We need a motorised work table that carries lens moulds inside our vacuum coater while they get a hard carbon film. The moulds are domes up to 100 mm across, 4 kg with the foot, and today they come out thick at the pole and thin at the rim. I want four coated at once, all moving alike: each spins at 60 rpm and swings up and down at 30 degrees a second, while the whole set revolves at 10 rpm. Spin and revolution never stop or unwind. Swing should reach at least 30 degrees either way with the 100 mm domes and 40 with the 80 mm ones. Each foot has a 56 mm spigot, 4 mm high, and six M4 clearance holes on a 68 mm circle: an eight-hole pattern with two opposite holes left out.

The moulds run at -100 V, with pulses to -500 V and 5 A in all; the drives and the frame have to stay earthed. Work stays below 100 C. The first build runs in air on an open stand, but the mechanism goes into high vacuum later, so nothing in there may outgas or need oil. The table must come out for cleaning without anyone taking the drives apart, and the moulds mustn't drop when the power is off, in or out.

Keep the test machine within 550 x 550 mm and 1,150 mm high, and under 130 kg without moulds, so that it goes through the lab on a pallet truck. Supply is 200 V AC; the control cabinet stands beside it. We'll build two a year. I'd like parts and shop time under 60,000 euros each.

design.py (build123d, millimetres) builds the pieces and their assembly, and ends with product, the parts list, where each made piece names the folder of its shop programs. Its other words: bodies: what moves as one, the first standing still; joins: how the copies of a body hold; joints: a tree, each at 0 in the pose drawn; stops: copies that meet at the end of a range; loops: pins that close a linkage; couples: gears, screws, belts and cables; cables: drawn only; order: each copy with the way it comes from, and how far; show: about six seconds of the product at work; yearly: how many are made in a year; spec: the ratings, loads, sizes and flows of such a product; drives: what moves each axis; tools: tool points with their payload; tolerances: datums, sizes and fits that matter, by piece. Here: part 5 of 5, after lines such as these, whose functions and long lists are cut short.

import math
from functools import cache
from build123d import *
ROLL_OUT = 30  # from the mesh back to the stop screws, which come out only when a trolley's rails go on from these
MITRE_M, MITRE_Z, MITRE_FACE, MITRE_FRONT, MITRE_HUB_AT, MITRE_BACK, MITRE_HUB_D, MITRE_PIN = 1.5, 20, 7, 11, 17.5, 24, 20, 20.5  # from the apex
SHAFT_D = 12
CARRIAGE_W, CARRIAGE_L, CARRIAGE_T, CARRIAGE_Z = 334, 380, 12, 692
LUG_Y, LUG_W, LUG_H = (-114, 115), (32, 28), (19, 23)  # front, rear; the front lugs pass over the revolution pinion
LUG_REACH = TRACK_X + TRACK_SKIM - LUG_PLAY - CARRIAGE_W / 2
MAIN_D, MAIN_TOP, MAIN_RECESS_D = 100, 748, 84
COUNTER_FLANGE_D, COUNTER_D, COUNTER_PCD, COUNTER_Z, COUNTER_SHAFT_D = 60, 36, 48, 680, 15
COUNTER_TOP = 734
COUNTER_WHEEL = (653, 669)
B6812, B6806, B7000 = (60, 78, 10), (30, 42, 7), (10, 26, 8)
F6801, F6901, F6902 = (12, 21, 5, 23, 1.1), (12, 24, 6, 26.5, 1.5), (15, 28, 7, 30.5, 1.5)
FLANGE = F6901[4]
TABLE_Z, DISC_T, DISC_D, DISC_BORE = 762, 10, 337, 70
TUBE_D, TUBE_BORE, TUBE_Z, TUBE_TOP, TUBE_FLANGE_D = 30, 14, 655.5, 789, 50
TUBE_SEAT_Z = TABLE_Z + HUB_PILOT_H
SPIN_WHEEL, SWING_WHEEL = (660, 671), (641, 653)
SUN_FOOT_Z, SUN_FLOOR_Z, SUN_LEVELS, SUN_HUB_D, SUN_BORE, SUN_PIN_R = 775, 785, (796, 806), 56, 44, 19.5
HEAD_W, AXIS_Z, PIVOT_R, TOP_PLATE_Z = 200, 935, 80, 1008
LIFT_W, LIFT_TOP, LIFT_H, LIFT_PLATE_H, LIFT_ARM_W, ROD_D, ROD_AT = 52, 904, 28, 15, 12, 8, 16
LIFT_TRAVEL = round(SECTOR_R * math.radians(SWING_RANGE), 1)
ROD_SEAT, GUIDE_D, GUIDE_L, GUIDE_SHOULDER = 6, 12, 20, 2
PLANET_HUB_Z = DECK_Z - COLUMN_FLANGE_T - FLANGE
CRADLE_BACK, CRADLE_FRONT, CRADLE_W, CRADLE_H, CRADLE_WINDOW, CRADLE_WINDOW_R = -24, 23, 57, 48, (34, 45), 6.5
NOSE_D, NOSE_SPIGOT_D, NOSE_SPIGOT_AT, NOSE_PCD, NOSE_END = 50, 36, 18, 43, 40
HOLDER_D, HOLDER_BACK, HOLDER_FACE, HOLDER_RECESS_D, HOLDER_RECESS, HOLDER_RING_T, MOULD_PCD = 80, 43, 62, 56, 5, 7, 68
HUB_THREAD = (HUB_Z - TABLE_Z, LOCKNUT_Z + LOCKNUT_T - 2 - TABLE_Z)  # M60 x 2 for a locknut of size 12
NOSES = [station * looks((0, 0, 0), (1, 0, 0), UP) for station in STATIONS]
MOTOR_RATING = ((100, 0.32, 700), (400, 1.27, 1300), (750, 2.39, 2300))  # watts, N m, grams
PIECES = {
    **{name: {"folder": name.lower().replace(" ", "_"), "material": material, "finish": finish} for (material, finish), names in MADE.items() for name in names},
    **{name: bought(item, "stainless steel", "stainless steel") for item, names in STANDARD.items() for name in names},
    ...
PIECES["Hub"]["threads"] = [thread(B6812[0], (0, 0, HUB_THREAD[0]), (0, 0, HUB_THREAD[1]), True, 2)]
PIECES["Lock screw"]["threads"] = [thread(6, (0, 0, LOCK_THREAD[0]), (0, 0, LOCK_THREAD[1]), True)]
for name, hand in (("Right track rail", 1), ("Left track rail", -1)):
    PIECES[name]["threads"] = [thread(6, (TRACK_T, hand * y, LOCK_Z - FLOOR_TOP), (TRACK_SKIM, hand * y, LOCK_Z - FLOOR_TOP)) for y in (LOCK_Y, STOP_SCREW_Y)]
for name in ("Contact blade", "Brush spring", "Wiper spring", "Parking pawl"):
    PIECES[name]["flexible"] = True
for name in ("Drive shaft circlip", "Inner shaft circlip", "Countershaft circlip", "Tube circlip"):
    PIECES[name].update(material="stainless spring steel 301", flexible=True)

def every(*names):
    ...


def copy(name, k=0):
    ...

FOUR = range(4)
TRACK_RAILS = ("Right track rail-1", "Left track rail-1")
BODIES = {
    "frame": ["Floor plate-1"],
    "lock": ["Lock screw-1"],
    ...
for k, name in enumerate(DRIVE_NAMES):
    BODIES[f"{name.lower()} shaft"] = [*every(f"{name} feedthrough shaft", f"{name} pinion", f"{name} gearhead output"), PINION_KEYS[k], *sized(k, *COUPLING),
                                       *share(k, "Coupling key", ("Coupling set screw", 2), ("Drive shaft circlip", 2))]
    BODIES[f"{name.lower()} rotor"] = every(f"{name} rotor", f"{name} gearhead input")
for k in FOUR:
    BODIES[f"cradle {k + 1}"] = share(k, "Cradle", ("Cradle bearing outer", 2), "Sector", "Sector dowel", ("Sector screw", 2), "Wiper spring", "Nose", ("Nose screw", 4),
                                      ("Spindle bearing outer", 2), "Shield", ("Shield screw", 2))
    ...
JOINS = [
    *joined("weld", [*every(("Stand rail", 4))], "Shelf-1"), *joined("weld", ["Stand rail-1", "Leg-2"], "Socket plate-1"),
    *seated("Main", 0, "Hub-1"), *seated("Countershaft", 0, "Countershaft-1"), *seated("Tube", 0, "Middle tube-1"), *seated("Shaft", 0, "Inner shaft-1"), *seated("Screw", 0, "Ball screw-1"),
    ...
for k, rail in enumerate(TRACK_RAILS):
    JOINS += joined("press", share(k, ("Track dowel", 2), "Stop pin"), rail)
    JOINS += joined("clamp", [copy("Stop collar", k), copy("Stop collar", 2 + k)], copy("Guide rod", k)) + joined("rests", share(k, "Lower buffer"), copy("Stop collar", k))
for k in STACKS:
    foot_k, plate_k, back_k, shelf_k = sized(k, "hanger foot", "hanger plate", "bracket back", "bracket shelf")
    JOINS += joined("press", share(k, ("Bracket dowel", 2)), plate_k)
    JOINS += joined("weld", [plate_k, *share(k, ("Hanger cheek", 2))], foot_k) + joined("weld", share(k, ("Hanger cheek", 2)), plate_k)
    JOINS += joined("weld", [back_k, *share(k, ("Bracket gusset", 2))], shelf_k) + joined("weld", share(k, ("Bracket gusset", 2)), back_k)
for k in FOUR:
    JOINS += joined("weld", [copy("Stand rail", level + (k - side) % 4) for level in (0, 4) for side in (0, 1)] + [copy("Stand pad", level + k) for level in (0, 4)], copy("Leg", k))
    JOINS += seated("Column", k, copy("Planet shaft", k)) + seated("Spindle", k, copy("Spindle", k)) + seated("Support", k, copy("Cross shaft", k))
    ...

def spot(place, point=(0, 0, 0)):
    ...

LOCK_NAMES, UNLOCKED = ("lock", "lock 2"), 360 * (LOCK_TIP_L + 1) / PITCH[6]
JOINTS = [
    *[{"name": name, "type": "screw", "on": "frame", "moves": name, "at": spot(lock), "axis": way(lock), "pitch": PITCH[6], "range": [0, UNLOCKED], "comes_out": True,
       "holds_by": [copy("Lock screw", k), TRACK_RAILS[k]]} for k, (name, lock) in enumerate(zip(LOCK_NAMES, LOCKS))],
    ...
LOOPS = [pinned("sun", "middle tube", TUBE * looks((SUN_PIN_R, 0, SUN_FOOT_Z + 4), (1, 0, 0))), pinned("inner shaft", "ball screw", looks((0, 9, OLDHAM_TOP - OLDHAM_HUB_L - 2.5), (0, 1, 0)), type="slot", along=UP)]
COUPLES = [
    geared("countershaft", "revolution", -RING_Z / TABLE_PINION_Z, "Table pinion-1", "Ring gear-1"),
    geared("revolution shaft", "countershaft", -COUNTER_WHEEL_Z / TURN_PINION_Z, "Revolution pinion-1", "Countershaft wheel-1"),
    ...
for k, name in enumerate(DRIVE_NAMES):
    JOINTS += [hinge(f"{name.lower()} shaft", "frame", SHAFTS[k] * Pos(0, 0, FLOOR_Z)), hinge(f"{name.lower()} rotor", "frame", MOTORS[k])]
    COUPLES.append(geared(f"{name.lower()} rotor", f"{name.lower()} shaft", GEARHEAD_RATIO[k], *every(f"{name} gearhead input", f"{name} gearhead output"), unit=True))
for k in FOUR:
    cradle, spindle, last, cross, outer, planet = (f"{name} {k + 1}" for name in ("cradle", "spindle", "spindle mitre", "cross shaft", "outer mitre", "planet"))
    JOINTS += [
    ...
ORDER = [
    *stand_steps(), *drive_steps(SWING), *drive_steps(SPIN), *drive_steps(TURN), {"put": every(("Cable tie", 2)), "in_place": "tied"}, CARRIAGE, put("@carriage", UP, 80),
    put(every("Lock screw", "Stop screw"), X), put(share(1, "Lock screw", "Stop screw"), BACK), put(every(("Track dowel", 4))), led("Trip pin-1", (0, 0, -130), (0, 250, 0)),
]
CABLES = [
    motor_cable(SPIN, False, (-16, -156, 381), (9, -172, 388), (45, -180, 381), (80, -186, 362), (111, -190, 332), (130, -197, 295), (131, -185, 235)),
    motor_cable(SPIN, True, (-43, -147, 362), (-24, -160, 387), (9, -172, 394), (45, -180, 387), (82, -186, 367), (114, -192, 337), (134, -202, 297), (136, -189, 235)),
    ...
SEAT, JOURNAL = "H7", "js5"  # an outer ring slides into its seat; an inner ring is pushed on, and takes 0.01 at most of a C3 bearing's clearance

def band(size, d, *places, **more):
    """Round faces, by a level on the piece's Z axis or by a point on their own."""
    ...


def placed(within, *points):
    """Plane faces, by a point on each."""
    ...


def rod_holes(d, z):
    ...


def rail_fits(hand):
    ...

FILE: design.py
FITS = {
    "Countershaft housing": band(SEAT, F6902[1], 5), "Main housing": band(SEAT, B6812[1], 5, MAIN_TOP - CARRIAGE_Z - 5),
    "Shaft column": band(SEAT, F6901[1], 0), "Nose": band(SEAT, F6902[1], NOSE_END - 5),
    "Hub": band(SEAT, B6806[1], 0, HUB_THREAD[0] + 3) + band(JOURNAL, B6812[0], MAIN_TOP - TABLE_Z - 5),
    "Middle tube": band(SEAT, F6801[1], TUBE_Z - TUBE_SEAT_Z + 2, TUBE_TOP - TUBE_SEAT_Z - 2) + band(JOURNAL, TUBE_D, -3),
    "Pivot support": band(SEAT, F6901[1], 0), "Cradle": band(SEAT, F6901[1], (0, 2 - CRADLE_W / 2, 0), (0, CRADLE_W / 2 - 2, 0)),
    "Deck": band(SEAT, B7000[1], DISC_T / 2) + rod_holes(ROD_D, DISC_T - ROD_SEAT / 2), "Top plate": band(SEAT, B7000[1], DISC_T / 2) + rod_holes(ROD_D, ROD_SEAT / 2),
    "Lift": rod_holes(GUIDE_D, -LIFT_PLATE_H / 2),
    "Countershaft": band(JOURNAL, COUNTER_SHAFT_D, COUNTER_Z - COUNTER_WHEEL[0], COUNTER_TOP - COUNTER_WHEEL[0]),
    "Inner shaft": band(JOURNAL, SHAFT_D, TUBE_Z - SWING_WHEEL[0], TUBE_TOP - SWING_WHEEL[0]),
    "Planet shaft": band(JOURNAL, SHAFT_D, PLANET_HUB_Z + FLANGE - SUN_LEVELS[0], AXIS_Z - MITRE_BACK - FLANGE - SUN_LEVELS[0]), "Cross shaft": band(JOURNAL, SHAFT_D, CRADLE_W / 2),
    "Spindle": band(JOURNAL, F6902[0], NOSE_END - 3), "Pivot pin": band(JOURNAL, SHAFT_D, -3),
    "Right track rail": rail_fits(1), "Left track rail": rail_fits(-1),
    "Carriage plate": placed(0.03, *[(side * CARRIAGE_W / 2, 0, CARRIAGE_T / 2) for side in (1, -1)]),
    "Front lug": placed(0.02, (0, -CARRIAGE_T, LUG_REACH), *[(side * LUG_W[0] / 2, -CARRIAGE_T, LUG_REACH / 2) for side in (1, -1)]),
}
TOGETHER = [
    ["Table", "Ring gear"], ["Deck", "Pivot support"], ["Top plate", "Pivot support"], ["Lift", "Rack"], ["Carriage plate", "Front lug"], ["Carriage plate", "Pawl post"],
    *[["Floor plate", name] for name in ("Right track rail", "Left track rail", "Small hanger foot", "Large hanger foot")],
    *[[f"{size} hanger plate", f"{size} bracket back"] for size in ("Small", "Large")],
]

MOULD_KG = 4
product = {
    "name": "Three-axis robotic work table for a vacuum coater",
    "yearly": 2,
    "pieces": PIECES,
    "bodies": BODIES,
    "joins": JOINS,
    "joints": JOINTS,
    "stops": [
        {"joint": "lift", "at": -LIFT_TRAVEL, "between": ["Guide bush-1", "Lower buffer-1"]}, {"joint": "lift", "at": LIFT_TRAVEL, "between": ["Upper buffer-1", "Stop collar-3"]},
        {"joint": "roll-out", "at": 0, "between": ["Front lug-1", "Stop pin-1"]}, {"joint": "roll-out", "at": ROLL_OUT, "between": ["Rear lug-1", "Stop screw-1"]},
        *[{"joint": name, "at": 0, "between": [copy("Lock screw", k), TRACK_RAILS[k]]} for k, name in enumerate(LOCK_NAMES)],
    ],
    "loops": LOOPS,
    "couples": COUPLES,
    "drives": [  # torques are those of all four stations together, within the amplifiers' limits; the spin motor also follows the swing
        {"joint": "revolution", "by": every("Revolution motor", "Revolution rotor"), "rated": 30, "peak": 90, "speed": 60},
        {"joint": "swing", "by": every("Swing motor", "Swing rotor"), "rated": 24, "peak": 48, "speed": 30, "with": "revolution", "brake": True},
        {"joint": "spin", "by": every("Spin motor", "Spin rotor"), "rated": 4, "peak": 8, "speed": 360, "with": "revolution"},
    ],
    "tools": [{"on": copy("Holder ring", k), "at": spot(NOSES[k], (0, 0, HOLDER_FACE)), "payload_kg": MOULD_KG} for k in FOUR],
    "cables": CABLES,
    "order": ORDER,
    "show": [
        {"move": {"revolution": 90, "swing": 45, "spin": 540}, "seconds": 1.5},
        {"move": {"revolution": 270, "swing": -45, "spin": 1620}, "seconds": 3},
        {"move": {"revolution": 360, "swing": 0, "spin": 2160}, "seconds": 1.5},
    ],
    # Dowel holes are pre-drilled and reamed through both pieces at assembly, and a gear's pin hole is reamed in place to leave 0.1 of end play; each piece is made with its holes finished
    "tolerances": {**{name: {"general": "ISO 2768-mK", "features": features} for name, features in FITS.items()}, "together": TOGETHER},
    "spec": {
        "grams": 110000,
        "volts": 200, "watts": sum(watts for watts, _, _ in MOTOR_RATING),  # the motors' plates
        "mates": [["Holder ring-1", f"PCD {MOULD_PCD}"]],
    },
}
